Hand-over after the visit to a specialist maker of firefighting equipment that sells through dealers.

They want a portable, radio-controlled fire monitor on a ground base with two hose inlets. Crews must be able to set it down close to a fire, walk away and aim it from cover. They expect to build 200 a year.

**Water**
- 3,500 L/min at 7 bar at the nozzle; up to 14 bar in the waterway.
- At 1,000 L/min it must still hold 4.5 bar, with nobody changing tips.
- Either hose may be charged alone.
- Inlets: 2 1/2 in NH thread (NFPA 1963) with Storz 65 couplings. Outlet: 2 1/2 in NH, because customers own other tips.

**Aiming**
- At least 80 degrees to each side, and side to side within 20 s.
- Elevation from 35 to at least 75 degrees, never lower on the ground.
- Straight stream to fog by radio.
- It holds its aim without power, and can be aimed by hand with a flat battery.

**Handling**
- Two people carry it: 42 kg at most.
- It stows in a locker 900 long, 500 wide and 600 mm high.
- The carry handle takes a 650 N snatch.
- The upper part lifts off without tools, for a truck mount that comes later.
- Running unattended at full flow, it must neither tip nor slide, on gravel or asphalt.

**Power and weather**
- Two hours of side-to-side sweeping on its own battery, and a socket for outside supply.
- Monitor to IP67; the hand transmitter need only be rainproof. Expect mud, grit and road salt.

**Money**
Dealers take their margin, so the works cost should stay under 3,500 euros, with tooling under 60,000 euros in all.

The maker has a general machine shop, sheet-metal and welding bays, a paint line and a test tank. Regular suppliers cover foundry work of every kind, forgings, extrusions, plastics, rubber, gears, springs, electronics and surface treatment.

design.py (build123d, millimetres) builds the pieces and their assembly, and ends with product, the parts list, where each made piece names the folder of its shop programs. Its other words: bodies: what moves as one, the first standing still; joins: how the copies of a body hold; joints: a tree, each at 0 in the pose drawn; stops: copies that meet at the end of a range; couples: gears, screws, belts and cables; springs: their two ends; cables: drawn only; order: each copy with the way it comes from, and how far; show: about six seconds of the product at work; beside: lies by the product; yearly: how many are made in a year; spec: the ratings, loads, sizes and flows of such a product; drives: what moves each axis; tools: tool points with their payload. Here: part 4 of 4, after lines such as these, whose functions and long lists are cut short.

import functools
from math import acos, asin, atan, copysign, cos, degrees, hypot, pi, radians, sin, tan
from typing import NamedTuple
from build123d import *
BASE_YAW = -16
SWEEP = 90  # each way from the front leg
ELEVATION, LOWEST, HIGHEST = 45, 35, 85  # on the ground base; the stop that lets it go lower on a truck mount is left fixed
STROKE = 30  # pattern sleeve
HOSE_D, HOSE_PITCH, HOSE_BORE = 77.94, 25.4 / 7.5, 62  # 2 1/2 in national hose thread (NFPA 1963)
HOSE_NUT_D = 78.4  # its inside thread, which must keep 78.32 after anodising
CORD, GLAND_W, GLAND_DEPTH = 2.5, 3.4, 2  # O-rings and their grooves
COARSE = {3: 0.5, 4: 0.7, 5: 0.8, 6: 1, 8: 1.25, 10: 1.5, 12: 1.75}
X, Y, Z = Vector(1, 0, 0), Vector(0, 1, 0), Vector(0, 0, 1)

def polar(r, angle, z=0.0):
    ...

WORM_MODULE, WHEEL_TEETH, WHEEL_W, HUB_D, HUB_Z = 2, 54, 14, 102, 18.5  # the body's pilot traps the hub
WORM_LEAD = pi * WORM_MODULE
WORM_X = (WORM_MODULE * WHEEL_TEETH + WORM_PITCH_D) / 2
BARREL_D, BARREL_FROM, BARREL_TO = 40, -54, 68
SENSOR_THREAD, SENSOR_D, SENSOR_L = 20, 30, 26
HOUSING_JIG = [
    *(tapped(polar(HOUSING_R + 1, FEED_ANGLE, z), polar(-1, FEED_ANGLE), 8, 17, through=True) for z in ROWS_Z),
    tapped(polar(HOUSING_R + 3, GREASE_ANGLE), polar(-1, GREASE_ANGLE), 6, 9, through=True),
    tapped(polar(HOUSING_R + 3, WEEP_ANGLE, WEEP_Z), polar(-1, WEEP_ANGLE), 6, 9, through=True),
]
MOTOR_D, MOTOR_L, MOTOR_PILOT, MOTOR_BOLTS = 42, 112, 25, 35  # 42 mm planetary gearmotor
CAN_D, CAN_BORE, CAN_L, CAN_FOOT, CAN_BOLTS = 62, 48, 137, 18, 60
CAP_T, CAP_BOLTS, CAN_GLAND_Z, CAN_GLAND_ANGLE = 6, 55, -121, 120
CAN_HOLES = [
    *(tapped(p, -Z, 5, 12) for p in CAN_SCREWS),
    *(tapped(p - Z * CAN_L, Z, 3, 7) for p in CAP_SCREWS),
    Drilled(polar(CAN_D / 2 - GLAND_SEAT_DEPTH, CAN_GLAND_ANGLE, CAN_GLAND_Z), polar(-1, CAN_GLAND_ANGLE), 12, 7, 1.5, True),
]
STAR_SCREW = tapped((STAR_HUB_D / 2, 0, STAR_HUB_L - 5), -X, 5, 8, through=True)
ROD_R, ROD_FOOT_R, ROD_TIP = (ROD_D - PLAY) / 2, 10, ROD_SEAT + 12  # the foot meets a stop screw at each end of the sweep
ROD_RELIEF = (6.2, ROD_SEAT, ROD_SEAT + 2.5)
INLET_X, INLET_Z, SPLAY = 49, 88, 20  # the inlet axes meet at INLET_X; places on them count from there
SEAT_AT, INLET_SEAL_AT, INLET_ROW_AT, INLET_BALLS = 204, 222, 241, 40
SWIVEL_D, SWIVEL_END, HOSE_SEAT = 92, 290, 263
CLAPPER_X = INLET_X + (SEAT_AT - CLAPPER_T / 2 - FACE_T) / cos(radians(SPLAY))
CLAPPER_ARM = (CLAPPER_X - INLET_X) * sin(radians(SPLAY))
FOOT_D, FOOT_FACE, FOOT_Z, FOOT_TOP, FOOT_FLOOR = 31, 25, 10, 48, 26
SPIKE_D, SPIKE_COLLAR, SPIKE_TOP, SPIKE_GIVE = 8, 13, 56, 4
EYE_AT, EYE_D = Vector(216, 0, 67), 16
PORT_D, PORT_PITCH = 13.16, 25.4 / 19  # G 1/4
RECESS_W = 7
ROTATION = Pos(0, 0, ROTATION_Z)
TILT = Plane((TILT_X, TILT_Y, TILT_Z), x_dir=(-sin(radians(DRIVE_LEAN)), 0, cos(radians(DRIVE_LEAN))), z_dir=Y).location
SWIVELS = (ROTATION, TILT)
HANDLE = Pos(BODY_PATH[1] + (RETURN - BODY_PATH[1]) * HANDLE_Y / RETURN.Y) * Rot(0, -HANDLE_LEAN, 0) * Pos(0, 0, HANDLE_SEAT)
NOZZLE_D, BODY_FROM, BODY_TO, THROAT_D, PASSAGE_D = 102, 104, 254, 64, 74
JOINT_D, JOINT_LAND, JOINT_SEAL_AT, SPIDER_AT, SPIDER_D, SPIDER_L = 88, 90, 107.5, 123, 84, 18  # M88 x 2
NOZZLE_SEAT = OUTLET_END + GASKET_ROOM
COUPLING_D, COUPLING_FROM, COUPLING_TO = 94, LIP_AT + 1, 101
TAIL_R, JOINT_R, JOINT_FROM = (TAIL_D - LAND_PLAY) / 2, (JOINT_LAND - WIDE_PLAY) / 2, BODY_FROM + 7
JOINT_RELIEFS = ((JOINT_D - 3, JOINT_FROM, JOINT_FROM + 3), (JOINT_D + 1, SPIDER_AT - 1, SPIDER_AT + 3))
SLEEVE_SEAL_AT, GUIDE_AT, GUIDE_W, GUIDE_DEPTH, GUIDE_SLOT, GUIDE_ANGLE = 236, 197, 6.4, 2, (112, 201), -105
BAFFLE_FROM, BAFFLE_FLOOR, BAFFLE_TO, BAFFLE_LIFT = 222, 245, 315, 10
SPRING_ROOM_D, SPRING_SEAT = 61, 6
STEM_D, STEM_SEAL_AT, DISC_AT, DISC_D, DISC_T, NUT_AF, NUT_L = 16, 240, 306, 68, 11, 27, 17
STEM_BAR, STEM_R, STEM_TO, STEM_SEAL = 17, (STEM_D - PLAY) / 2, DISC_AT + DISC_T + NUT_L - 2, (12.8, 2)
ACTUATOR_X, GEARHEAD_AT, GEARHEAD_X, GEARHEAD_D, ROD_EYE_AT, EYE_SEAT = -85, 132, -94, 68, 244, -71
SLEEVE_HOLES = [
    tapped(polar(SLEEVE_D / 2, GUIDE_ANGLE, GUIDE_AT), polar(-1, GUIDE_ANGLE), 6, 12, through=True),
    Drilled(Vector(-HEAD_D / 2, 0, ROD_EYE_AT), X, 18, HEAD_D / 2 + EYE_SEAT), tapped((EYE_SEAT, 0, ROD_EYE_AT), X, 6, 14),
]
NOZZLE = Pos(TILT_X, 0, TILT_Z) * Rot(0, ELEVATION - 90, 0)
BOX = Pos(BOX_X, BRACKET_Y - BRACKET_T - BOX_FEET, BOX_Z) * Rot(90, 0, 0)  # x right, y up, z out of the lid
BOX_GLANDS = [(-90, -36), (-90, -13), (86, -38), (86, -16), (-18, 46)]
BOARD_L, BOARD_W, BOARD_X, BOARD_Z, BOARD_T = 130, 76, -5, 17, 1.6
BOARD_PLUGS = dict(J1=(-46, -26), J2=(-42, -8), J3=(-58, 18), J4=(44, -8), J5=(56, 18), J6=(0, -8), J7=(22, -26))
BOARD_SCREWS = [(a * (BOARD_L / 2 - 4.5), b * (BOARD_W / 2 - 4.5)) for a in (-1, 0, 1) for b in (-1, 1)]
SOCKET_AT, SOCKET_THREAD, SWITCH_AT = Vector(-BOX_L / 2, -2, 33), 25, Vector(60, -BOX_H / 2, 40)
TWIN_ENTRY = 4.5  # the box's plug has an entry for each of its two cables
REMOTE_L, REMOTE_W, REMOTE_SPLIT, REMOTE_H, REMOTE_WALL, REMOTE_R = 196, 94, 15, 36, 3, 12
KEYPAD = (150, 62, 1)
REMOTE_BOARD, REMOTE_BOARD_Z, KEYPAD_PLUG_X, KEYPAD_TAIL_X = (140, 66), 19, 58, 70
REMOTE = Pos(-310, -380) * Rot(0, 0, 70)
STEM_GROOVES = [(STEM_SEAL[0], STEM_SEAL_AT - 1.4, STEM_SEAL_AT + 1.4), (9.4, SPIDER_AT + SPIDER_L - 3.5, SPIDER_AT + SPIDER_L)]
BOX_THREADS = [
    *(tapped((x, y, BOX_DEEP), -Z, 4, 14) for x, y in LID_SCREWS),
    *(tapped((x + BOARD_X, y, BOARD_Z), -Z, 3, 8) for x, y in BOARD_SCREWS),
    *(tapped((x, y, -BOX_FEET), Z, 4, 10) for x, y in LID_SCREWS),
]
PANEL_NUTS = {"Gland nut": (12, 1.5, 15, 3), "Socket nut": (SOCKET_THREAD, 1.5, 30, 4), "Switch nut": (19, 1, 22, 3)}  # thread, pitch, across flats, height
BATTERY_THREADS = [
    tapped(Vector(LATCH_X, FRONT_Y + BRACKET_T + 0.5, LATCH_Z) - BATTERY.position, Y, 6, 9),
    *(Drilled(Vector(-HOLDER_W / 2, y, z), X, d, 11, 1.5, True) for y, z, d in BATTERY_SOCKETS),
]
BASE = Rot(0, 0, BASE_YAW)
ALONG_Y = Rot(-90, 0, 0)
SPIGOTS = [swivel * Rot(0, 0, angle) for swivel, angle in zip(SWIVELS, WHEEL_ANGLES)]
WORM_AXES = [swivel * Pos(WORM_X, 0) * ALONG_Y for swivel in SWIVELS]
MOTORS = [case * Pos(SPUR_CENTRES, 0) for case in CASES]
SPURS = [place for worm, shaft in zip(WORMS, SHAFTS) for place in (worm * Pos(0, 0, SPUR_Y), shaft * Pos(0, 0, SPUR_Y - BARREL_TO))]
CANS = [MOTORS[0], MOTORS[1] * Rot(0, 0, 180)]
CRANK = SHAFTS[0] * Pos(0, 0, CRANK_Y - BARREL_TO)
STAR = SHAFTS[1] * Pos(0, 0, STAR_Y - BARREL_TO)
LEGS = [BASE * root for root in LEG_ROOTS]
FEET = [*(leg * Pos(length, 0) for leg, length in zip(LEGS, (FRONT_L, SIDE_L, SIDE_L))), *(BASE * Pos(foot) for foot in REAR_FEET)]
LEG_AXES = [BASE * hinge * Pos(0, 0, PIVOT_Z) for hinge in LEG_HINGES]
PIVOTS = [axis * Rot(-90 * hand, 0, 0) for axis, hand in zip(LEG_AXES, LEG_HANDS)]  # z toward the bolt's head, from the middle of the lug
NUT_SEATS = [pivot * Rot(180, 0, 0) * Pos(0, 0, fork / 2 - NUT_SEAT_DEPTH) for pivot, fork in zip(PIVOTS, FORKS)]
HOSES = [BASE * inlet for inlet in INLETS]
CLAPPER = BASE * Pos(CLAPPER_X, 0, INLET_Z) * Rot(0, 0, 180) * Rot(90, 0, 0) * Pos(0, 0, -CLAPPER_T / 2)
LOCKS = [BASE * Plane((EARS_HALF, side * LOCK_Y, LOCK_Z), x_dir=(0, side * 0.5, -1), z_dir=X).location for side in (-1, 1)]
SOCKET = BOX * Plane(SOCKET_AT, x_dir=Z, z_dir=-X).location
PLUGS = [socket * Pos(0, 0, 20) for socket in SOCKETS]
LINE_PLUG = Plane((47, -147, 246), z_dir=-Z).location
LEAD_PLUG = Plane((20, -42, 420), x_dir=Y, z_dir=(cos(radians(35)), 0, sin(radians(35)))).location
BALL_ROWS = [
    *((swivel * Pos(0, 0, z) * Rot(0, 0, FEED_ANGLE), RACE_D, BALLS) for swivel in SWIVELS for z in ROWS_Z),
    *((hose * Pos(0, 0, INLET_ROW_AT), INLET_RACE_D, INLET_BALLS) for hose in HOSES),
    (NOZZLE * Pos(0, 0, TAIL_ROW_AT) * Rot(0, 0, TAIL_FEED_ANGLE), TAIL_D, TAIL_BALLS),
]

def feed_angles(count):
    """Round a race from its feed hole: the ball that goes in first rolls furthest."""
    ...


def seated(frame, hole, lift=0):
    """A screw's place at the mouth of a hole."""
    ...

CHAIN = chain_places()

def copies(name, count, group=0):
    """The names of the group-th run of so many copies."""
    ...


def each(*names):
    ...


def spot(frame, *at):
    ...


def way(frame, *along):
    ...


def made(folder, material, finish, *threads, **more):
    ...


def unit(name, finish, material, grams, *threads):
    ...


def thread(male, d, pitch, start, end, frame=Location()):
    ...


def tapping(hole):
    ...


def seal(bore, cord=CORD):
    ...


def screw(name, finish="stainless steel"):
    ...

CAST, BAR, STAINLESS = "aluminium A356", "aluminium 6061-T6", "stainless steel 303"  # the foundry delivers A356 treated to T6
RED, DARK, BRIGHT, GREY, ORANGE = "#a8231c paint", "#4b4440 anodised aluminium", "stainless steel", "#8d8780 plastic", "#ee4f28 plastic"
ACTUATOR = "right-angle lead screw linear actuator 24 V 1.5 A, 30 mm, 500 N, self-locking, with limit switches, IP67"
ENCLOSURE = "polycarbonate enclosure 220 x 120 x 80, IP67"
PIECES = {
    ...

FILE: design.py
    "Motor can": made("motor_can", BAR, RED), "Cap": made("cap", BAR, RED), "Cap seal": seal(CAN_BORE - 2 * GLAND_DEPTH), "Cap screw": screw("ISO4762 M3x12", RED),
    "Spur gear": made("spur_gear", "steel C45", "blackened steel"), "Set screw": screw("ISO4026 M5x8"),
    "Gear cover": made("gear_cover", BAR, RED), "Stub seal": unit("shaft seal 10 x 19 x 5", "black rubber", "rubber NBR", 3), "Cover screw": screw("ISO4762 M5x50"),
    "Crank": made("crank", BAR, "aluminium"), "Ball handle": unit("ball handle 22 with M6 stud", "black plastic", "bakelite", 22, thread(True, 6, 1, 0, -10)),
    "Stub bush": unit("sintered bronze bush 10 x 14 x 6", "bronze", "phosphor bronze", 3),
    "Override knob": unit("star knob DIN 6336 50, bored 10, cross tapped M5", "black plastic", "bakelite", 38, tapping(STAR_SCREW)),
    "Stop rod": made("stop_rod", "stainless steel 420", BRIGHT, thread(True, 8, COARSE[8], ROD_RELIEF[2], ROD_TIP)),
    "Curved body": made("curved_body", CAST, RED), "Flange screw": screw("ISO4762 M6x35"), "Elevation stop": screw("ISO2338 8x20"),
    "Port plug": unit("hexagon plug G 1/4 with sealing ring", BRIGHT, "stainless steel 304", 23, thread(True, PORT_D, PORT_PITCH, 0, -11)),
    "Handle": made("handle", CAST, RED), "Handle screw": screw("ISO4762 M6x16", RED),
    "Nozzle swivel": made("nozzle_swivel", BAR, DARK, thread(False, HOSE_NUT_D, HOSE_PITCH, COUPLING_FROM, NOZZLE_SEAT - RECESS_W)),
    "Nozzle inlet": made("nozzle_inlet", BAR, DARK, thread(True, JOINT_D, 2, JOINT_RELIEFS[0][2], SPIDER_AT)),
    "Nozzle seal": seal(JOINT_LAND - 2 * GLAND_DEPTH), "Nozzle body": made("nozzle_body", BAR, DARK, thread(False, JOINT_D, 2, JOINT_FROM + 2, SPIDER_AT - 1)),
    "Spider": made("spider", BAR, DARK, thread(False, 12, COARSE[12], 0, SPIDER_L)),
    "Stem": made("stem", STAINLESS, BRIGHT, thread(True, 12, COARSE[12], SPIDER_AT + 1, STEM_GROOVES[1][1]), thread(True, 12, COARSE[12], DISC_AT + DISC_T - 2, STEM_TO)),
    "Stem seal": seal(*STEM_SEAL), "Baffle": made("baffle", BAR, DARK), "Baffle spring": made("baffle_spring", "stainless steel 304", BRIGHT),
    "Spring disc": made("spring_disc", BAR, DARK), "Stem nut": made("stem_nut", BAR, DARK, thread(False, 12, COARSE[12], 0, NUT_L)), "Nut screw": screw("ISO4026 M5x6"),
    "Sleeve seal": seal(NOZZLE_D - 2 * GLAND_DEPTH), "Pattern sleeve": made("pattern_sleeve", BAR, DARK), "Guide screw": screw("ISO4026 M6x12"),
    "Actuator mount": made("actuator_mount", BAR, DARK), "Mount screw": screw("ISO4762 M5x10"),
    "Actuator": unit(ACTUATOR, "#35322f paint", "aluminium A380", 850), "Actuator rod": unit(ACTUATOR, "#77726d paint", "stainless steel 304", 90),
    "Actuator screw": screw("ISO4762 M6x20"), "Rod screw": screw("ISO4762 M6x35"),
    "Bracket": made("bracket", "aluminium 5052-H32", "#262626 paint"), "Bracket screw": screw("ISO7380 M8x16"),
    "Control box": unit(ENCLOSURE, "#ddd6d0 plastic", "PC", 255, *map(tapping, BOX_THREADS)), "Box lid": unit(ENCLOSURE + ", lid", "#ddd6d0 plastic", "PC", 140),
    "Lid gasket": unit(ENCLOSURE + ", gasket", "grey rubber", "silicone", 3), "Box screw": screw("ISO4762 M4x12"), "Lid screw": screw("ISO4762 M4x25"),
    "Control board": made("control_board", "FR4", "green"), "Board screw": screw("ISO4762 M3x8"), "Cable gland": {"bought": "GLAND M12", "finish": "black plastic"},
    **{name: unit(f"locknut M{d} x {pitch}, nickel-plated", "nickel", "brass C360", round(d * high / 16), thread(False, d, pitch, 0, -high)) for name, (d, pitch, _, high) in PANEL_NUTS.items()},
    "Supply socket": unit("panel socket, 4 poles, keyed, 16 A, M25, IP67", GREY, "PA6-GF30", 28, thread(True, SOCKET_THREAD, 1.5, 0, -9), thread(False, 20, 1.5, 20, 8)),
    "Stop switch": unit("latching stop and main switch 19 mm, 24 V 10 A, IP67", "red plastic", "PA6-GF30", 22, thread(True, 19, 1, 0, -10)),
    "Battery": unit("lithium-ion battery pack 25.2 V 5 Ah with protection and thermistor, IP67", "black plastic", "ABS", 850, *map(tapping, BATTERY_THREADS)),
    "Charging socket": unit("panel socket with cap, 2 poles, keyed, M16, IP67", GREY, "PA6-GF30", 12, thread(True, 16, 1.5, 0, -9)),
    "Latch plate": made("latch_plate", "stainless steel 304", BRIGHT), "Latch plate screw": screw("ISO7380 M3x5"),
    "Battery latch": unit("wing-turn latch with M6 stud", "brass", "mild steel S235", 38, thread(True, 6, 1, -2, -13.5)),
    "Plug": unit("cable plug, 4 poles, keyed, 16 A, IP67", "#5b5752 plastic", "PA6-GF30", 30, thread(True, 20, 1.5, 0, -11)),
    "Twin plug": unit("cable plug with moulded Y boot for two 7 mm cables, 4 poles, keyed, 16 A, IP67", "#5b5752 plastic", "PA6-GF30", 32, thread(True, 20, 1.5, 0, -11)),
    "Outside power plug": unit("in-line plug and socket, 2 poles, keyed, 16 A, IP67", GREY, "PA6-GF30", 35),
    "Nozzle lead plug": unit("in-line plug and socket, 2 poles, keyed, 13 A, IP67", GREY, "PA6-GF30", 16),
    "Transmitter back": made("transmitter_back", "ASA", ORANGE), "Transmitter front": made("transmitter_front", "ASA", ORANGE),
    "Keypad": unit("membrane keypad, 8 keys, self-adhesive", "#f1e8d8 plastic", "PET", 14), "Transmitter board": made("transmitter_board", "FR4", "green"),
    "Transmitter board screw": {"bought": "TAPPING 2.9x9.5"}, "Transmitter screw": {"bought": "TAPPING 2.9x13"},
    "Case seal": unit("silicone sponge cord 1.5, spliced ring", "grey rubber", "silicone", 1), "Transmitter screw seal": {"bought": "NYLON M3"},
    "Cell door": made("cell_door", "aluminium 5052-H32", "#ee4f28 paint"), "Door gasket": made("door_gasket", "rubber NBR", "black rubber"),
    "Door insert": {"bought": "INSERT M3x4"}, "Door screw": screw("ISO7380 M3x6"),
    "Holster": made("holster", "ASA", "black plastic"),
}

SPIKE_BODIES = ("front leg", "near leg", "far leg", "base", "base")
AXES = ("rotation", "elevation")
BALL_NAMES = iter(copies("Ball", sum(count for *_, count in BALL_ROWS)))
ROW_BALLS = [[next(BALL_NAMES) for _ in range(count)] for *_, count in BALL_ROWS]
CHAIN_NAMES = ["Chain shackle-1", *copies("Chain link", len(CHAIN)), "Chain shackle-2", "Snap hook-1"]
SPIGOT_NAMES = ("Inlet collar-1", "Outlet elbow-1")


def of_axis(k, **counts):
    """The copies that belong to one of the two drives."""
    return [name for piece, count in counts.items() for name in copies(piece.replace("_", " "), count, k)]


def on_spigot(k):
    return [SPIGOT_NAMES[k], *of_axis(k, Dust_seal=1, Pressure_seal=1, Key=1, Worm_wheel=1)]


def on_housing(k):
    return [
        *ROW_BALLS[2 * k], *ROW_BALLS[2 * k + 1],
        *of_axis(
            k, Swivel_housing=1, Ball_plug=2, Grease_nipple=1, Weep_valve=1, Worm_bush=1, Flanged_worm_bush=1, Thrust_washer=2, Angle_sensor=1, Gear_plate=1,
            Worm_seal=1, Plate_screw=8, Gearmotor=1, Motor_screw=4, Motor_can=1, Cap_seal=1, Gear_cover=1, Stub_bush=1, Stub_seal=1, Cover_screw=4, Flange_screw=4,
        ),
    ]


GLANDS, GLAND_NUTS = copies("Cable gland", 2 + len(BOX_GLANDS)), copies("Gland nut", len(BOX_GLANDS))
BODIES = {
    "base": ["Base body-1", "Collar seal-1", *on_spigot(0)],
    "front leg": ["Front leg-1", "Spike cap-1", "Spike spring-1"],
    "chain": CHAIN_NAMES,
    "near leg": ["Side leg-1", "Spike cap-2", "Spike spring-2"],
    "far leg": ["Far side leg-1", "Spike cap-3", "Spike spring-3"],
    **{f"spike {k + 1}": [f"Spike-{k + 1}"] for k in range(5)},
    **{f"inlet {k + 1}": of_axis(k, Inlet_swivel=1, Inlet_seal=1, Hose_gasket=1, Storz_adapter=1) for k in range(2)},
    "clapper": ["Clapper-1", *copies("Clapper face", 2)],
    "turret": [
        *on_housing(0), *on_housing(1), *GLANDS, *copies("Cap", 3), *copies("Cap screw", 6), *copies("Handle screw", 2), *copies("Bracket screw", 2),
        *copies("Box screw", 4), "Cap seal-3", *copies("Lid screw", 4), *copies("Board screw", len(BOARD_SCREWS)),
        *copies("Latch plate screw", 2), *copies("Supply socket", 2), *GLAND_NUTS, *each("Twin plug", "Plug", "Socket nut", "Switch nut"),
        *each(
            "Stop rod", "Curved body", "Elevation stop", "Port plug", "Handle", "Bracket", "Control box", "Lid gasket", "Box lid", "Control board",
            "Stop switch", "Battery", "Charging socket", "Latch plate", "Battery latch", "Outside power plug", "Nozzle lead plug",
        ),
    ],
    **{f"{axis} worm": [*of_axis(k, Worm=1, Magnet=1), f"Spur gear-{2 * k + 1}", f"Set screw-{2 * k + 1}"] for k, axis in enumerate(AXES)},
    "rotation motor": ["Gearmotor shaft-1", "Spur gear-2", "Set screw-2", "Crank-1", "Set screw-5", "Ball handle-1"],
    "elevation motor": ["Gearmotor shaft-2", "Spur gear-4", "Set screw-4", "Override knob-1", "Set screw-6"],
    "nozzle": [
        *on_spigot(1), "Hose gasket-3", *ROW_BALLS[6], "Ball plug-5", *copies("Mount screw", 2),
        *each(
            "Nozzle swivel", "Nozzle inlet", "Nozzle seal", "Nozzle body", "Spider", "Stem", "Stem seal", "Baffle spring", "Spring disc", "Stem nut", "Nut screw",
            "Sleeve seal", "Actuator mount", "Actuator", "Actuator screw",
        ),
    ],
    "sleeve": each("Pattern sleeve", "Guide screw", "Actuator rod", "Rod screw"),
    "baffle": ["Baffle-1"],
}


def hinge(name, on, frame, moves=None, **more):
    return {"name": name, "type": "hinge", "on": on, "moves": moves or name, "at": spot(frame), "axis": way(frame, 0, 0, 1), **more}


def slide(name, on, frame, travel, moves=None, **more):
    return {**hinge(name, on, frame, moves, **more), "type": "slide", "range": travel}


LEG_NAMES = (("front leg", "Front leg-1", "Front pivot bolt-1"), ("near leg", "Side leg-1", "Side pivot bolt-1"), ("far leg", "Far side leg-1", "Side pivot bolt-2"))
FOOT_NAMES = [*(copy for _, copy, _ in LEG_NAMES), "Base body-1", "Base body-1"]
FOLDED = (177.5, 178.3, 178.3)  # side by side under the base, until their spikes meet it
JOINTS = [
    hinge("rotation", "base", ROTATION, "turret", range=[BASE_YAW - SWEEP, BASE_YAW + SWEEP]),
    hinge("elevation", "turret", TILT, "nozzle", range=[LOWEST - ELEVATION, HIGHEST - ELEVATION]),
    slide("pattern", "nozzle", NOZZLE * Pos(0, 0, SLEEVE_SEAL_AT), [-STROKE, 0], "sleeve"),
    slide("baffle", "nozzle", NOZZLE * Pos(0, 0, STEM_SEAL_AT), [0, BAFFLE_LIFT], holds_by="load"),
    *(hinge(f"{axis} worm", "turret", frame) for axis, frame in zip(AXES, WORM_AXES)),
    *(hinge(f"{axis} motor", "turret", frame) for axis, frame in zip(AXES, MOTORS)),
    *(
        hinge(name, "base", LEG_AXES[k] * ALONG_Y, range=[0, FOLDED[k]], lifted=True, holds_by=[f"Friction washer-{k + 1}", copy])
        for k, (name, copy, _) in enumerate(LEG_NAMES)
    ),
    hinge("chain", "front leg", LEGS[0] * Pos(EYE_AT) * ALONG_Y, slack=True),
    *(slide(f"spike {k + 1}", SPIKE_BODIES[k], foot * Pos(0, 0, FOOT_FLOOR - 5), [0, SPIKE_GIVE]) for k, foot in enumerate(FEET)),
    *(hinge(f"inlet {k + 1}", "base", hose * Pos(0, 0, INLET_ROW_AT)) for k, hose in enumerate(HOSES)),
    hinge("clapper", "base", BASE * Pos(CLAPPER_X, 0, INLET_Z), range=[SPLAY - 90, 90 - SPLAY], holds_by="load"),
]
STOPS = [
    {"joint": "elevation", "at": LOWEST - ELEVATION, "between": ["Elevation stop-1", "Worm wheel-2"]},
    *({"joint": "pattern", "at": at, "between": each("Actuator rod", "Actuator")} for at in (-STROKE, 0)),
    {"joint": "baffle", "at": 0, "between": each("Baffle", "Nozzle body")},
    {"joint": "baffle", "at": BAFFLE_LIFT, "between": each("Baffle", "Spring disc")},
    *({"joint": name, "at": at, "between": [part, "Base body-1"]} for k, (name, copy, _) in enumerate(LEG_NAMES) for at, part in ((0, copy), (FOLDED[k], f"Spike-{k + 1}"))),
    *({"joint": f"spike {k + 1}", "at": at, "between": [f"Spike-{k + 1}", other]} for k in range(5) for at, other in ((0, FOOT_NAMES[k]), (SPIKE_GIVE, f"Spike cap-{k + 1}"))),
    {"joint": "clapper", "at": 90 - SPLAY, "between": ["Clapper face-1", "Inlet swivel-1"]},
    {"joint": "clapper", "at": SPLAY - 90, "between": ["Clapper face-2", "Inlet swivel-2"]},
]
COUPLES = [
    couple for k, (axis, sense) in enumerate(zip(AXES, (1, -1))) for couple in (
        {"follows": f"{axis} worm", "drive": axis, "ratio": sense * WHEEL_TEETH, "between": of_axis(k, Worm=1, Worm_wheel=1)},
        {"follows": f"{axis} motor", "drive": f"{axis} worm", "ratio": -1, "between": copies("Spur gear", 2, k)[::-1]},
    )
]
JOINS = [
    *([face, "Clapper-1", "glue"] for face in copies("Clapper face", 2)),  # bonded
    *([a, b, "linked"] for a, b in zip(CHAIN_NAMES, CHAIN_NAMES[1:])),
    *([f"Lock pin-{k + 1}", "Base body-1", "snap"] for k in range(2)),
    *([f"Worm wheel-{k + 1}", SPIGOT_NAMES[k], "press"] for k in range(2)),
    *([*of_axis(k, Magnet=1, Worm=1), "glue"] for k in range(2)),
    *(
        [f"{a}-{k + 1}", f"{b}-{k + 1}", "press"] for k in range(2) for a, b in (
            ("Worm bush", "Swivel housing"), ("Flanged worm bush", "Swivel housing"), ("Worm seal", "Gear plate"), ("Stub bush", "Gear cover"), ("Stub seal", "Gear cover"),
        )
    ),
    *([insert, "Transmitter back-1", "press"] for insert in copies("Door insert", 2)),
    [*each("Elevation stop", "Curved body"), "press"],
    [*each("Keypad", "Transmitter front"), "glue"],
    # Flange sealant between the screwed faces of the drives; it parts by hand when the screws are out
    *(
        [f"{a}-{k + 1}", f"{b}-{k + 1}", "glue"] for k in range(2) for a, b in (("Gear plate", "Swivel housing"), ("Gear cover", "Gear plate"), ("Motor can", "Gear plate"))
    ),
    *([f"Swivel housing-{k + 1}", "Curved body-1", "glue"] for k in range(2)),
    # Medium thread locker on screws that turn, shake, or stop short of what they guide; a key undoes them
    *([plug, f"Swivel housing-{k + 1}", "glue"] for k in range(2) for plug in (*copies("Ball plug", 2, k), *copies("Plate screw", 8, k)[:4])),
    *([plug, "Base body-1", "glue"] for plug in copies("Inlet ball plug", 2)),
    ["Ball plug-5", "Nozzle swivel-1", "glue"],
    *([f"Set screw-{k + 1}", hub, "glue"] for k, hub in enumerate((*copies("Spur gear", 4), "Crank-1", "Override knob-1"))),
    *([bolt, "Curved body-1", "glue"] for bolt in copies("Bracket screw", 2)),
    *(
        [*each(*pair), "glue"] for pair in (
            ("Guide screw", "Pattern sleeve"), ("Rod screw", "Pattern sleeve"), ("Actuator screw", "Actuator mount"), ("Stem", "Spider"), ("Nut screw", "Stem nut"),
            ("Stop rod", "Swivel housing"), ("Ball handle", "Crank"), ("Nozzle inlet", "Nozzle body"),
        )
    ),
]


def put(names, frame=Location(), along=(0, 0, 1), travel=60, **more):
    return {"put": [names] if isinstance(names, str) else names, "from": way(frame, *along), "travel": travel, **more}


def group(name, first, *steps):
    return {"group": name, "steps": [{"put": [first]}, *steps]}


def feed(k):
    """Each ball drops through the feed hole and rolls round to its place."""
    row, _, count = BALL_ROWS[k]
    turn = lambda angle: {"turn": {"at": spot(row), "axis": way(row, 0, 0, 1), "angle": -angle}} if angle else {}
    return [put(name, row, (1, 0, 0), 40, **turn(angle)) for name, angle in zip(ROW_BALLS[k], feed_angles(count))]


def foot_steps(k):
    return [put(f"{name}-{k + 1}", travel=70) for name in ("Spike", "Spike spring", "Spike cap")]


def drive_group(k, *last):
    """A swivel with its whole drive, built on its spigot."""
    swivel, axis, n, back = SWIVELS[k], WORM_AXES[k], k + 1, (0, 0, -1)
    plate_screws, gland = copies("Plate screw", 8, k), seated(CANS[k], CAN_HOLES[-1])
    return group(
        AXES[k], SPIGOT_NAMES[k], put(f"Dust seal-{n}", swivel, travel=90), put(f"Pressure seal-{n}", swivel), put(f"Key-{n}", SPIGOTS[k], (1, 0, 0), 20),
        put(f"Swivel housing-{n}", swivel, travel=95), *feed(2 * k), *feed(2 * k + 1), put(copies("Ball plug", 2, k), BALL_ROWS[2 * k][0], (1, 0, 0), 30),
        put(f"Grease nipple-{n}", seated(swivel, HOUSING_JIG[2]), travel=30), put(f"Weep valve-{n}", seated(swivel, HOUSING_JIG[3]), travel=30),
        put(f"Worm bush-{n}", axis, travel=125), put(f"Thrust washer-{2 * k + 1}", axis, travel=110), put(f"Worm wheel-{n}", swivel),
        group(f"{AXES[k]} worm shaft", f"Worm-{n}", put(f"Magnet-{n}", axis, back, 20)),
        put(f"@{AXES[k]} worm shaft", axis, travel=120, lead=WORM_LEAD, at=spot(axis)),
        put(f"Thrust washer-{2 * k + 2}", axis, travel=70), put(f"Flanged worm bush-{n}", axis), put(f"Angle sensor-{n}", axis, back, 30),
        group(
            f"{AXES[k]} gearmotor", f"Gear plate-{n}", put(f"Worm seal-{n}", axis, travel=20),
            put(of_axis(k, Gearmotor=1, Gearmotor_shaft=1), axis, back, 80), put(copies("Motor screw", 4, k), axis),
            put(f"Motor can-{n}", axis, back, 125),
            put(plate_screws[4:], axis), put(GLANDS[k], gland, travel=30),
            group(f"{AXES[k]} cap", f"Cap-{n}", put(f"Cap seal-{n}", axis, travel=20)), put(f"@{AXES[k]} cap", axis, back, 20), put(copies("Cap screw", 2, k), axis, back, 30),
        ),
        put(f"@{AXES[k]} gearmotor", axis, travel=200), put(plate_screws[:4], axis),
        *(step for i in (2 * k, 2 * k + 1) for step in (put(f"Spur gear-{i + 1}", axis), put(f"Set screw-{i + 1}", SPURS[i], (1, 0, 0), 15))),
        group(f"{AXES[k]} cover", f"Gear cover-{n}", put(f"Stub bush-{n}", axis, back), put(f"Stub seal-{n}", axis)),
        put(f"@{AXES[k]} cover", axis, travel=70), put(copies("Cover screw", 4, k), axis), *last,
    )


DOWN, SIDE = (0, 0, -1), (0, -1, 0)
CLAPPER_OUT = [way(HOSES[0], 0, side, run) for side, run in ((-55, 6), (55 - CLAPPER_ARM, 12), (0, 160))]
ORDER = [
    {"put": ["Base body-1"]},
    group("clapper", "Clapper-1", put("Clapper face-1", CLAPPER, DOWN, 20), put("Clapper face-2", CLAPPER, travel=20)),
    {"put": ["@clapper"], "turn": {"at": spot(BASE, CLAPPER_X, 0, INLET_Z), "axis": [0, 0, 1], "angle": -SPLAY}, "path": CLAPPER_OUT},
    group("clapper pin", "Clapper pin-1", put("Clapper pin washer-1", travel=110)), put("@clapper pin", along=DOWN, travel=125),
    *(step for k, hose in enumerate(HOSES) for step in (
        group(f"inlet {k + 1}", f"Inlet swivel-{k + 1}", put(f"Inlet seal-{k + 1}", hose, DOWN, 40)), put(f"@inlet {k + 1}", hose, travel=70), *feed(4 + k),
        put(f"Inlet ball plug-{k + 1}", along=DOWN, travel=40), put(f"Hose gasket-{k + 1}", hose), put(f"Storz adapter-{k + 1}", hose),
    )),
    *foot_steps(3), *foot_steps(4), put(copies("Stop screw", 2)), put("Port plug-2"),
    *(step for k, (name, copy, bolt) in enumerate(LEG_NAMES) for step in (
        group(name, copy, *foot_steps(k)), put(f"@{name}", LEG_AXES[k], (1, 0, 0), 80), put(f"Friction washer-{k + 1}", along=DOWN, travel=30),
        put(f"Pivot sleeve-{k + 1}", PIVOTS[k], travel=25), put(bolt, PIVOTS[k], travel=75),
        *(put(part, NUT_SEATS[k], travel=25) for part in (f"Pivot washer-{k + 1}", *copies("Disc spring", 2, k), f"Pivot nut-{k + 1}")),
    )),
    group(
        "upper unit", "Curved body-1", put("Elevation stop-1", TILT, DOWN), put("Port plug-1"),
        group("gauge cover", "Cap-3", put("Cap seal-3", along=DOWN, travel=20)), put("@gauge cover"), put(copies("Cap screw", 2, 2)),
        put("Handle-1", HANDLE), put(copies("Handle screw", 2), HANDLE),
        drive_group(1, put("Override knob-1", STAR), put("Set screw-6", STAR, (1, 0, 0), 15)),
        put("@elevation", TILT, DOWN, 230), put(copies("Flange screw", 4, 1), TILT, DOWN, 40),
        drive_group(0), put("@rotation", along=DOWN, travel=220), put(copies("Flange screw", 4), along=DOWN, travel=40), put("Collar seal-1", along=DOWN),
        put("Stop rod-1", along=DOWN),

        group("crank", "Crank-1", put("Ball handle-1", CRANK)), put("@crank", CRANK), put("Set screw-5", CRANK, (1, 0, 0), 15),
        group(
            "nozzle", "Nozzle body-1", put("Sleeve seal-1", NOZZLE),
            group("stem", "Stem-1", put("Stem seal-1", NOZZLE, travel=110), put("Spider-1", NOZZLE, DOWN)), put("@stem", NOZZLE, DOWN, 240),
            group(
                "nozzle inlet", "Nozzle inlet-1", put("Nozzle seal-1", NOZZLE), put("Nozzle swivel-1", NOZZLE, DOWN), *feed(6), put("Ball plug-5", BALL_ROWS[6][0], (1, 0, 0), 30),
                put("Hose gasket-3", NOZZLE, DOWN),
            ),
            put("@nozzle inlet", NOZZLE, DOWN),
            *(put(name, NOZZLE, travel=130) for name in each("Baffle", "Baffle spring", "Spring disc", "Stem nut")),  # a press holds the disc down until the nut has started
            put("Nut screw-1", NOZZLE, SIDE, 30),
            put("Pattern sleeve-1", NOZZLE, travel=160),
            put("Guide screw-1", seated(NOZZLE, SLEEVE_HOLES[0]), travel=30),
            *(put(names, NOZZLE, (-1, 0, 0)) for names in ("Actuator mount-1", copies("Mount screw", 2), each("Actuator", "Actuator rod"), "Rod screw-1")),
            put("Actuator screw-1", NOZZLE, SIDE),
        ),
        put("@nozzle", NOZZLE),  # held with its actuator down while the swivel nut is tightened
        group("bracket", "Bracket-1", put("Latch plate-1", along=SIDE), put(copies("Latch plate screw", 2), along=SIDE)), put("@bracket", along=SIDE),
        put(copies("Bracket screw", 2), along=SIDE),
        group("box", "Control box-1", put(GLANDS[2:], BOX, DOWN), put(GLAND_NUTS, BOX, travel=70), put("Supply socket-1", SOCKET), put("Socket nut-1", SOCKET, DOWN, 20)),
        put("@box", along=SIDE), put(copies("Box screw", 4), BOX, DOWN, 20),
        *(put(names, BOX, travel=90) for names in ("Control board-1", copies("Board screw", len(BOARD_SCREWS)))),
        put("Stop switch-1", along=DOWN, travel=30), put("Switch nut-1", travel=35),
        *(put(names, BOX, travel=90) for names in ("Lid gasket-1", "Box lid-1", copies("Lid screw", 4))),
        group("battery", "Battery-1", put(["Supply socket-2", "Charging socket-1"], SOCKET)), put("@battery", SOCKET, travel=260),
        put("Battery latch-1", along=SIDE), put(each("Twin plug", "Plug"), SOCKET),
        put("Outside power plug-1", along=SIDE), put("Nozzle lead plug-1"),
    ),
    put("@upper unit", travel=120), *(put(f"Lock pin-{k + 1}", lock, travel=60) for k, lock in enumerate(LOCKS)),
    {"put": CHAIN_NAMES[:1], "in_place": "opened"}, {"put": CHAIN_NAMES[1:-2], "in_place": "threaded"},  # a bought length of welded chain, hung on by its end link
    put("Snap hook-1"), {"put": ["Chain shackle-2"], "in_place": "opened"},
    group(
        "transmitter", "Transmitter back-1", put(copies("Door insert", 2), along=DOWN), put("Transmitter board-1"), put(copies("Transmitter board screw", 4)), put("Case seal-1"),
        group("front", "Transmitter front-1", put("Keypad-1")), put("@front"),  # the keypad's tail is plugged in while the halves lie side by side
        *(put(names, along=DOWN) for names in (copies("Transmitter screw seal", 4), copies("Transmitter screw", 4), "Door gasket-1", "Cell door-1", copies("Door screw", 2))),
    ),
    put("@transmitter"), put("Holster-1"),
]


def cable(d, *runs, finish="black rubber"):
    """Each run is a body, a frame and points in that frame; the cable keeps its heading at each point."""
    points = [(body, (frame * Pos(*p)).position) for body, frame, *run in runs for p in run]
    steps = [b - a for (_, a), (_, b) in zip(points, points[1:])]
    headings = [steps[0], *(a.normalized() + b.normalized() for a, b in zip(steps[:-2], steps[1:-1])), steps[-1], steps[-1]]
    headings[1] = steps[0]
    return {"d": d, "finish": finish, "through": [[body, [round(v, 1) for v in p], [round(v, 3) for v in h.normalized()]] for (body, p), h in zip(points, headings)]}


def over_plug(plug, top=34):
    """Up out of a plug on the control board."""
    x, y = BOARD_PLUGS[plug]
    return [(x + BOARD_X, y, z) for z in (BOARD_Z + 5, top)]


def from_board(plug, gland):
    """From a plug on the control board over to a gland and out of the box."""
    (px, py, top), (gx, gy) = over_plug(plug)[-1], BOX_GLANDS[gland]
    return "turret", BOX, *over_plug(plug), ((px + gx) / 2, (py + gy) / 2, 53), (gx, gy, top), (gx, gy, 8), (gx, gy, -23)


def to_motor(k):
    """In through the can's gland to the motor's tags."""
    return "turret", CANS[k] * Rot(0, 0, CAN_GLAND_ANGLE), (CAN_D / 2 + 23, 0, CAN_GLAND_Z), (CAN_BORE / 2 - 2, 0, CAN_GLAND_Z), (2, 0, -MOTOR_L - 1)


def spiral(start, end, turns, r=5):
    plane = Plane(start, z_dir=Vector(end) - Vector(start))
    length = (Vector(end) - Vector(start)).length
    return [tuple(plane.from_local_coords(polar(r, 90 * k, length * k / (4 * turns)))) for k in range(4 * turns + 1)]


HERE = Location()
# Rails: VBAT 25.2 V 10 A from the battery, through fuse F1 and the stop switch (J7), which cuts every drive;
# the outside plug takes a current-limited 25.2 V charger supply, in parallel with the protected pack;
# +3V3 0.5 A from converter U1 for controller, radio and sensors.
# Rotation motor: bridge U4, J4. Elevation motor: bridge U3, J2. Nozzle actuator: bridge U5, J6. The motors are limited to 2.9 A, the actuator to 2.1 A, each on 2 x 1 mm2.
# Rotation sensor: J5. Elevation sensor: J3. Both go to analogue inputs of controller U2. No brakes: worms and lead screw lock themselves.
CABLES = [
    cable(
        7, ("turret", PLUGS[1], (0, 0, 34), (0, 0, 36)), ("turret", HERE, (-146, -103, 240), (-147, -105, 316)),
        ("turret", PLUGS[0], (-TWIN_ENTRY, 0, 36), (-TWIN_ENTRY, 0, 34)),
        finish="#4a4642 rubber",
    ),  # battery
    cable(
        7, ("turret", PLUGS[0], (TWIN_ENTRY, 0, 34), (TWIN_ENTRY, 0, 36)), ("turret", HERE, (-154, -122, 312), (-128, -138, 279), (-64, -148, 273), (18, -147, 273)),
        ("turret", LINE_PLUG, (0, 0, -2), (0, 0, 2)), finish="#4a4642 rubber",
    ),  # outside power
    cable(
        8, ("turret", LINE_PLUG, (0, 0, 64), (0, 0, 68)), ("base", HERE, (40, -160, 100), (16, -200, 42), (-20, -310, 22), (-50, -437, 19), (-75, -530, 19), (-87, -578, 19), (-96, -620, 4)),
        finish="#4a3428 rubber",
    ),  # its lead
    cable(4, ("turret", BOX, SOCKET_AT + X * 8, SOCKET_AT + X * 11, (-70, -15, 58), *over_plug("J1", 42)[::-1])),  # supply
    cable(4, ("turret", BOX, SWITCH_AT + Y * 25, SWITCH_AT + Y * 27, (42, -20, 48), *over_plug("J7")[::-1])),  # stop switch
    cable(5, from_board("J4", 2), ("turret", HERE, (118, -28, 296), (100, -16, 274), (92, -14, 240), (92, -14, 195), (90, -26, 168), (93, -46, 170)), to_motor(0)),  # rotation motor
    cable(
        4, from_board("J5", 3), ("turret", HERE, (108, -34, 322), (94, -45, 292), (94, -75, 268), (94, -100, 248), (80, -114, 238)),
        ("turret", ROTATION, (WORM_X, -100, 0), (WORM_X, BARREL_FROM - SENSOR_L - 4, 0)),
    ),  # rotation sensor
    cable(
        5, from_board("J2", 0), ("turret", HERE, (-60, 0, 298), (-72, 55, 286)),
        ("turret", TILT, (82, 134, -6), (82, 130, 32), (96, 104, 50), (146, 20, 54), (164, -18, 70), (166, -46, 66)), to_motor(1),
    ),  # elevation motor
    cable(
        4, from_board("J3", 1), ("turret", HERE, (-68, 0, 310), (-78, 52, 280)),
        ("turret", TILT, (72, 134, -6), (72, 130, 32), (84, 104, 48), (100, 40, 42), (94, -40, 32), (86, -100, 24), (74, -118, 10), (WORM_X, -102, 0), (WORM_X, BARREL_FROM - SENSOR_L - 4, 0)),
    ),  # elevation sensor
    cable(5, from_board("J6", 4), ("turret", HERE, (46, -37, 399), (80, -38, 426), (85, -40, 448)), ("turret", LEAD_PLUG, (0, 0, 58), (0, 0, 54))),  # nozzle, as far as its plug
    cable(
        4, ("turret", LEAD_PLUG, (0, 0, 2), (0, 0, -2)),
        ("turret", HERE, (-8, -47, 400), (-48, -42, 378), (-70, -5, 362), (-92, 36, 345), *spiral((-110, 48, 332), (-186, 52, 246), 9, 6)),
        ("nozzle", NOZZLE, (15, 58, 98), (-40, 58, 108), (-78, 58, 128), (GEARHEAD_X, 38, GEARHEAD_AT), (GEARHEAD_X, 33, GEARHEAD_AT)),
    ),  # nozzle, with its slack
    cable(
        0.3, ("base", REMOTE, (KEYPAD_TAIL_X, 0, REMOTE_H - KEYPAD[2]), (KEYPAD_TAIL_X, 0, 33), (62, 0, 31), (40, 0, 31), (36, 0, 29), (40, 0, 27), (72, 0, 27), (78, 0, 24.5)),
        ("base", REMOTE, *((KEYPAD_PLUG_X + x, 0, REMOTE_BOARD_Z + 3) for x in (12, 3))), finish="grey plastic",
    ),  # the keypad's flat tail, 100 long and folded, so that the halves can be laid side by side
    cable(
        2, ("base", LOCKS[0], (26, 0, 7), (25, 0, 12)), ("base", BASE, (52, -68, 110), (70, -38, 124), (76, 0, 128), (70, 38, 124), (52, 68, 110)),
        ("base", LOCKS[1], (25, 0, 12), (26, 0, 7)), finish="brass",
    ),  # the wire lanyard that ties the lock pins' rings together
]

product = {
    "name": "Portable radio-controlled fire monitor",
    "yearly": 200,
    "pieces": PIECES,
    "bodies": BODIES,
    "joins": JOINS,
    "joints": JOINTS,
    "stops": STOPS,
    "couples": COUPLES,
    "springs": [
        {"copy": "Baffle spring-1", "from": ["baffle", spot(NOZZLE, 0, 0, BAFFLE_FLOOR)], "to": ["nozzle", spot(NOZZLE, 0, 0, DISC_AT + SPRING_SEAT)]},
        *({"copy": f"Spike spring-{k + 1}", "from": [f"spike {k + 1}", spot(foot, 0, 0, FOOT_FLOOR + 4)], "to": [SPIKE_BODIES[k], spot(foot, 0, 0, SPIKE_TOP + SPIKE_GIVE)]} for k, foot in enumerate(FEET)),
    ],
    "drives": [
        # 2.2 N m (3.3 at the current limit) x 0.97 x 54 x 0.42 for the worm
        *({"joint": axis, "by": of_axis(k, Gearmotor=1, Gearmotor_shaft=1), "rated": 48, "peak": 72, "speed": 11} for k, axis in enumerate(AXES)),
        {"joint": "pattern", "by": each("Actuator", "Actuator rod"), "rated": 500, "peak": 700, "speed": 7},
    ],
    "tools": [{"on": "Stem nut-1", "at": spot(NOZZLE, 0, 0, DISC_AT + DISC_T + NUT_L), "payload_kg": 1}],  # the water in elbow and nozzle; the jet's reaction crosses both axes
    "cables": CABLES,
    "order": ORDER,
    "beside": each("Transmitter back", "Holster"),
    "show": [
        {"move": {"baffle": BAFFLE_LIFT}, "seconds": 0.4},
        {"move": {"rotation": 55, "elevation": 30}, "seconds": 1.6},
        {"move": {"pattern": -STROKE}, "seconds": 0.7},
        {"move": {"rotation": -55, "elevation": -8}, "seconds": 2},
        {"move": {"rotation": 0, "elevation": 0, "pattern": 0}, "seconds": 1.2},
        {"move": {"baffle": 0}, "seconds": 0.3},
    ],
    "spec": {
        "grams": 38100,
        "volts": 25.2,
        "ip": 67,  # of the monitor; the transmitter is only rainproof
        "loads": [
            {"on": "Stem nut-1", "newtons": 2200, "way": way(NOZZLE, 0, 0, -1)},  # the jet at the nozzle's rating, 3500 l/min and 7 bar; 14 bar is the most with no flow
            {"on": "Handle-1", "newtons": 650, "way": [0, 0, 1]},
            {"in": "Curved body-1", "bar": 14}, {"in": "Base body-1", "bar": 14},
        ],
        "flows": [{"of": "water", "bar": 14, "in": spot(hose, 0, 0, SWIVEL_END + 15), "out": spot(NOZZLE, 45, 0, BODY_TO + 20), "open": {"baffle": BAFFLE_LIFT}, "bore": 6} for hose in HOSES],
    },
}
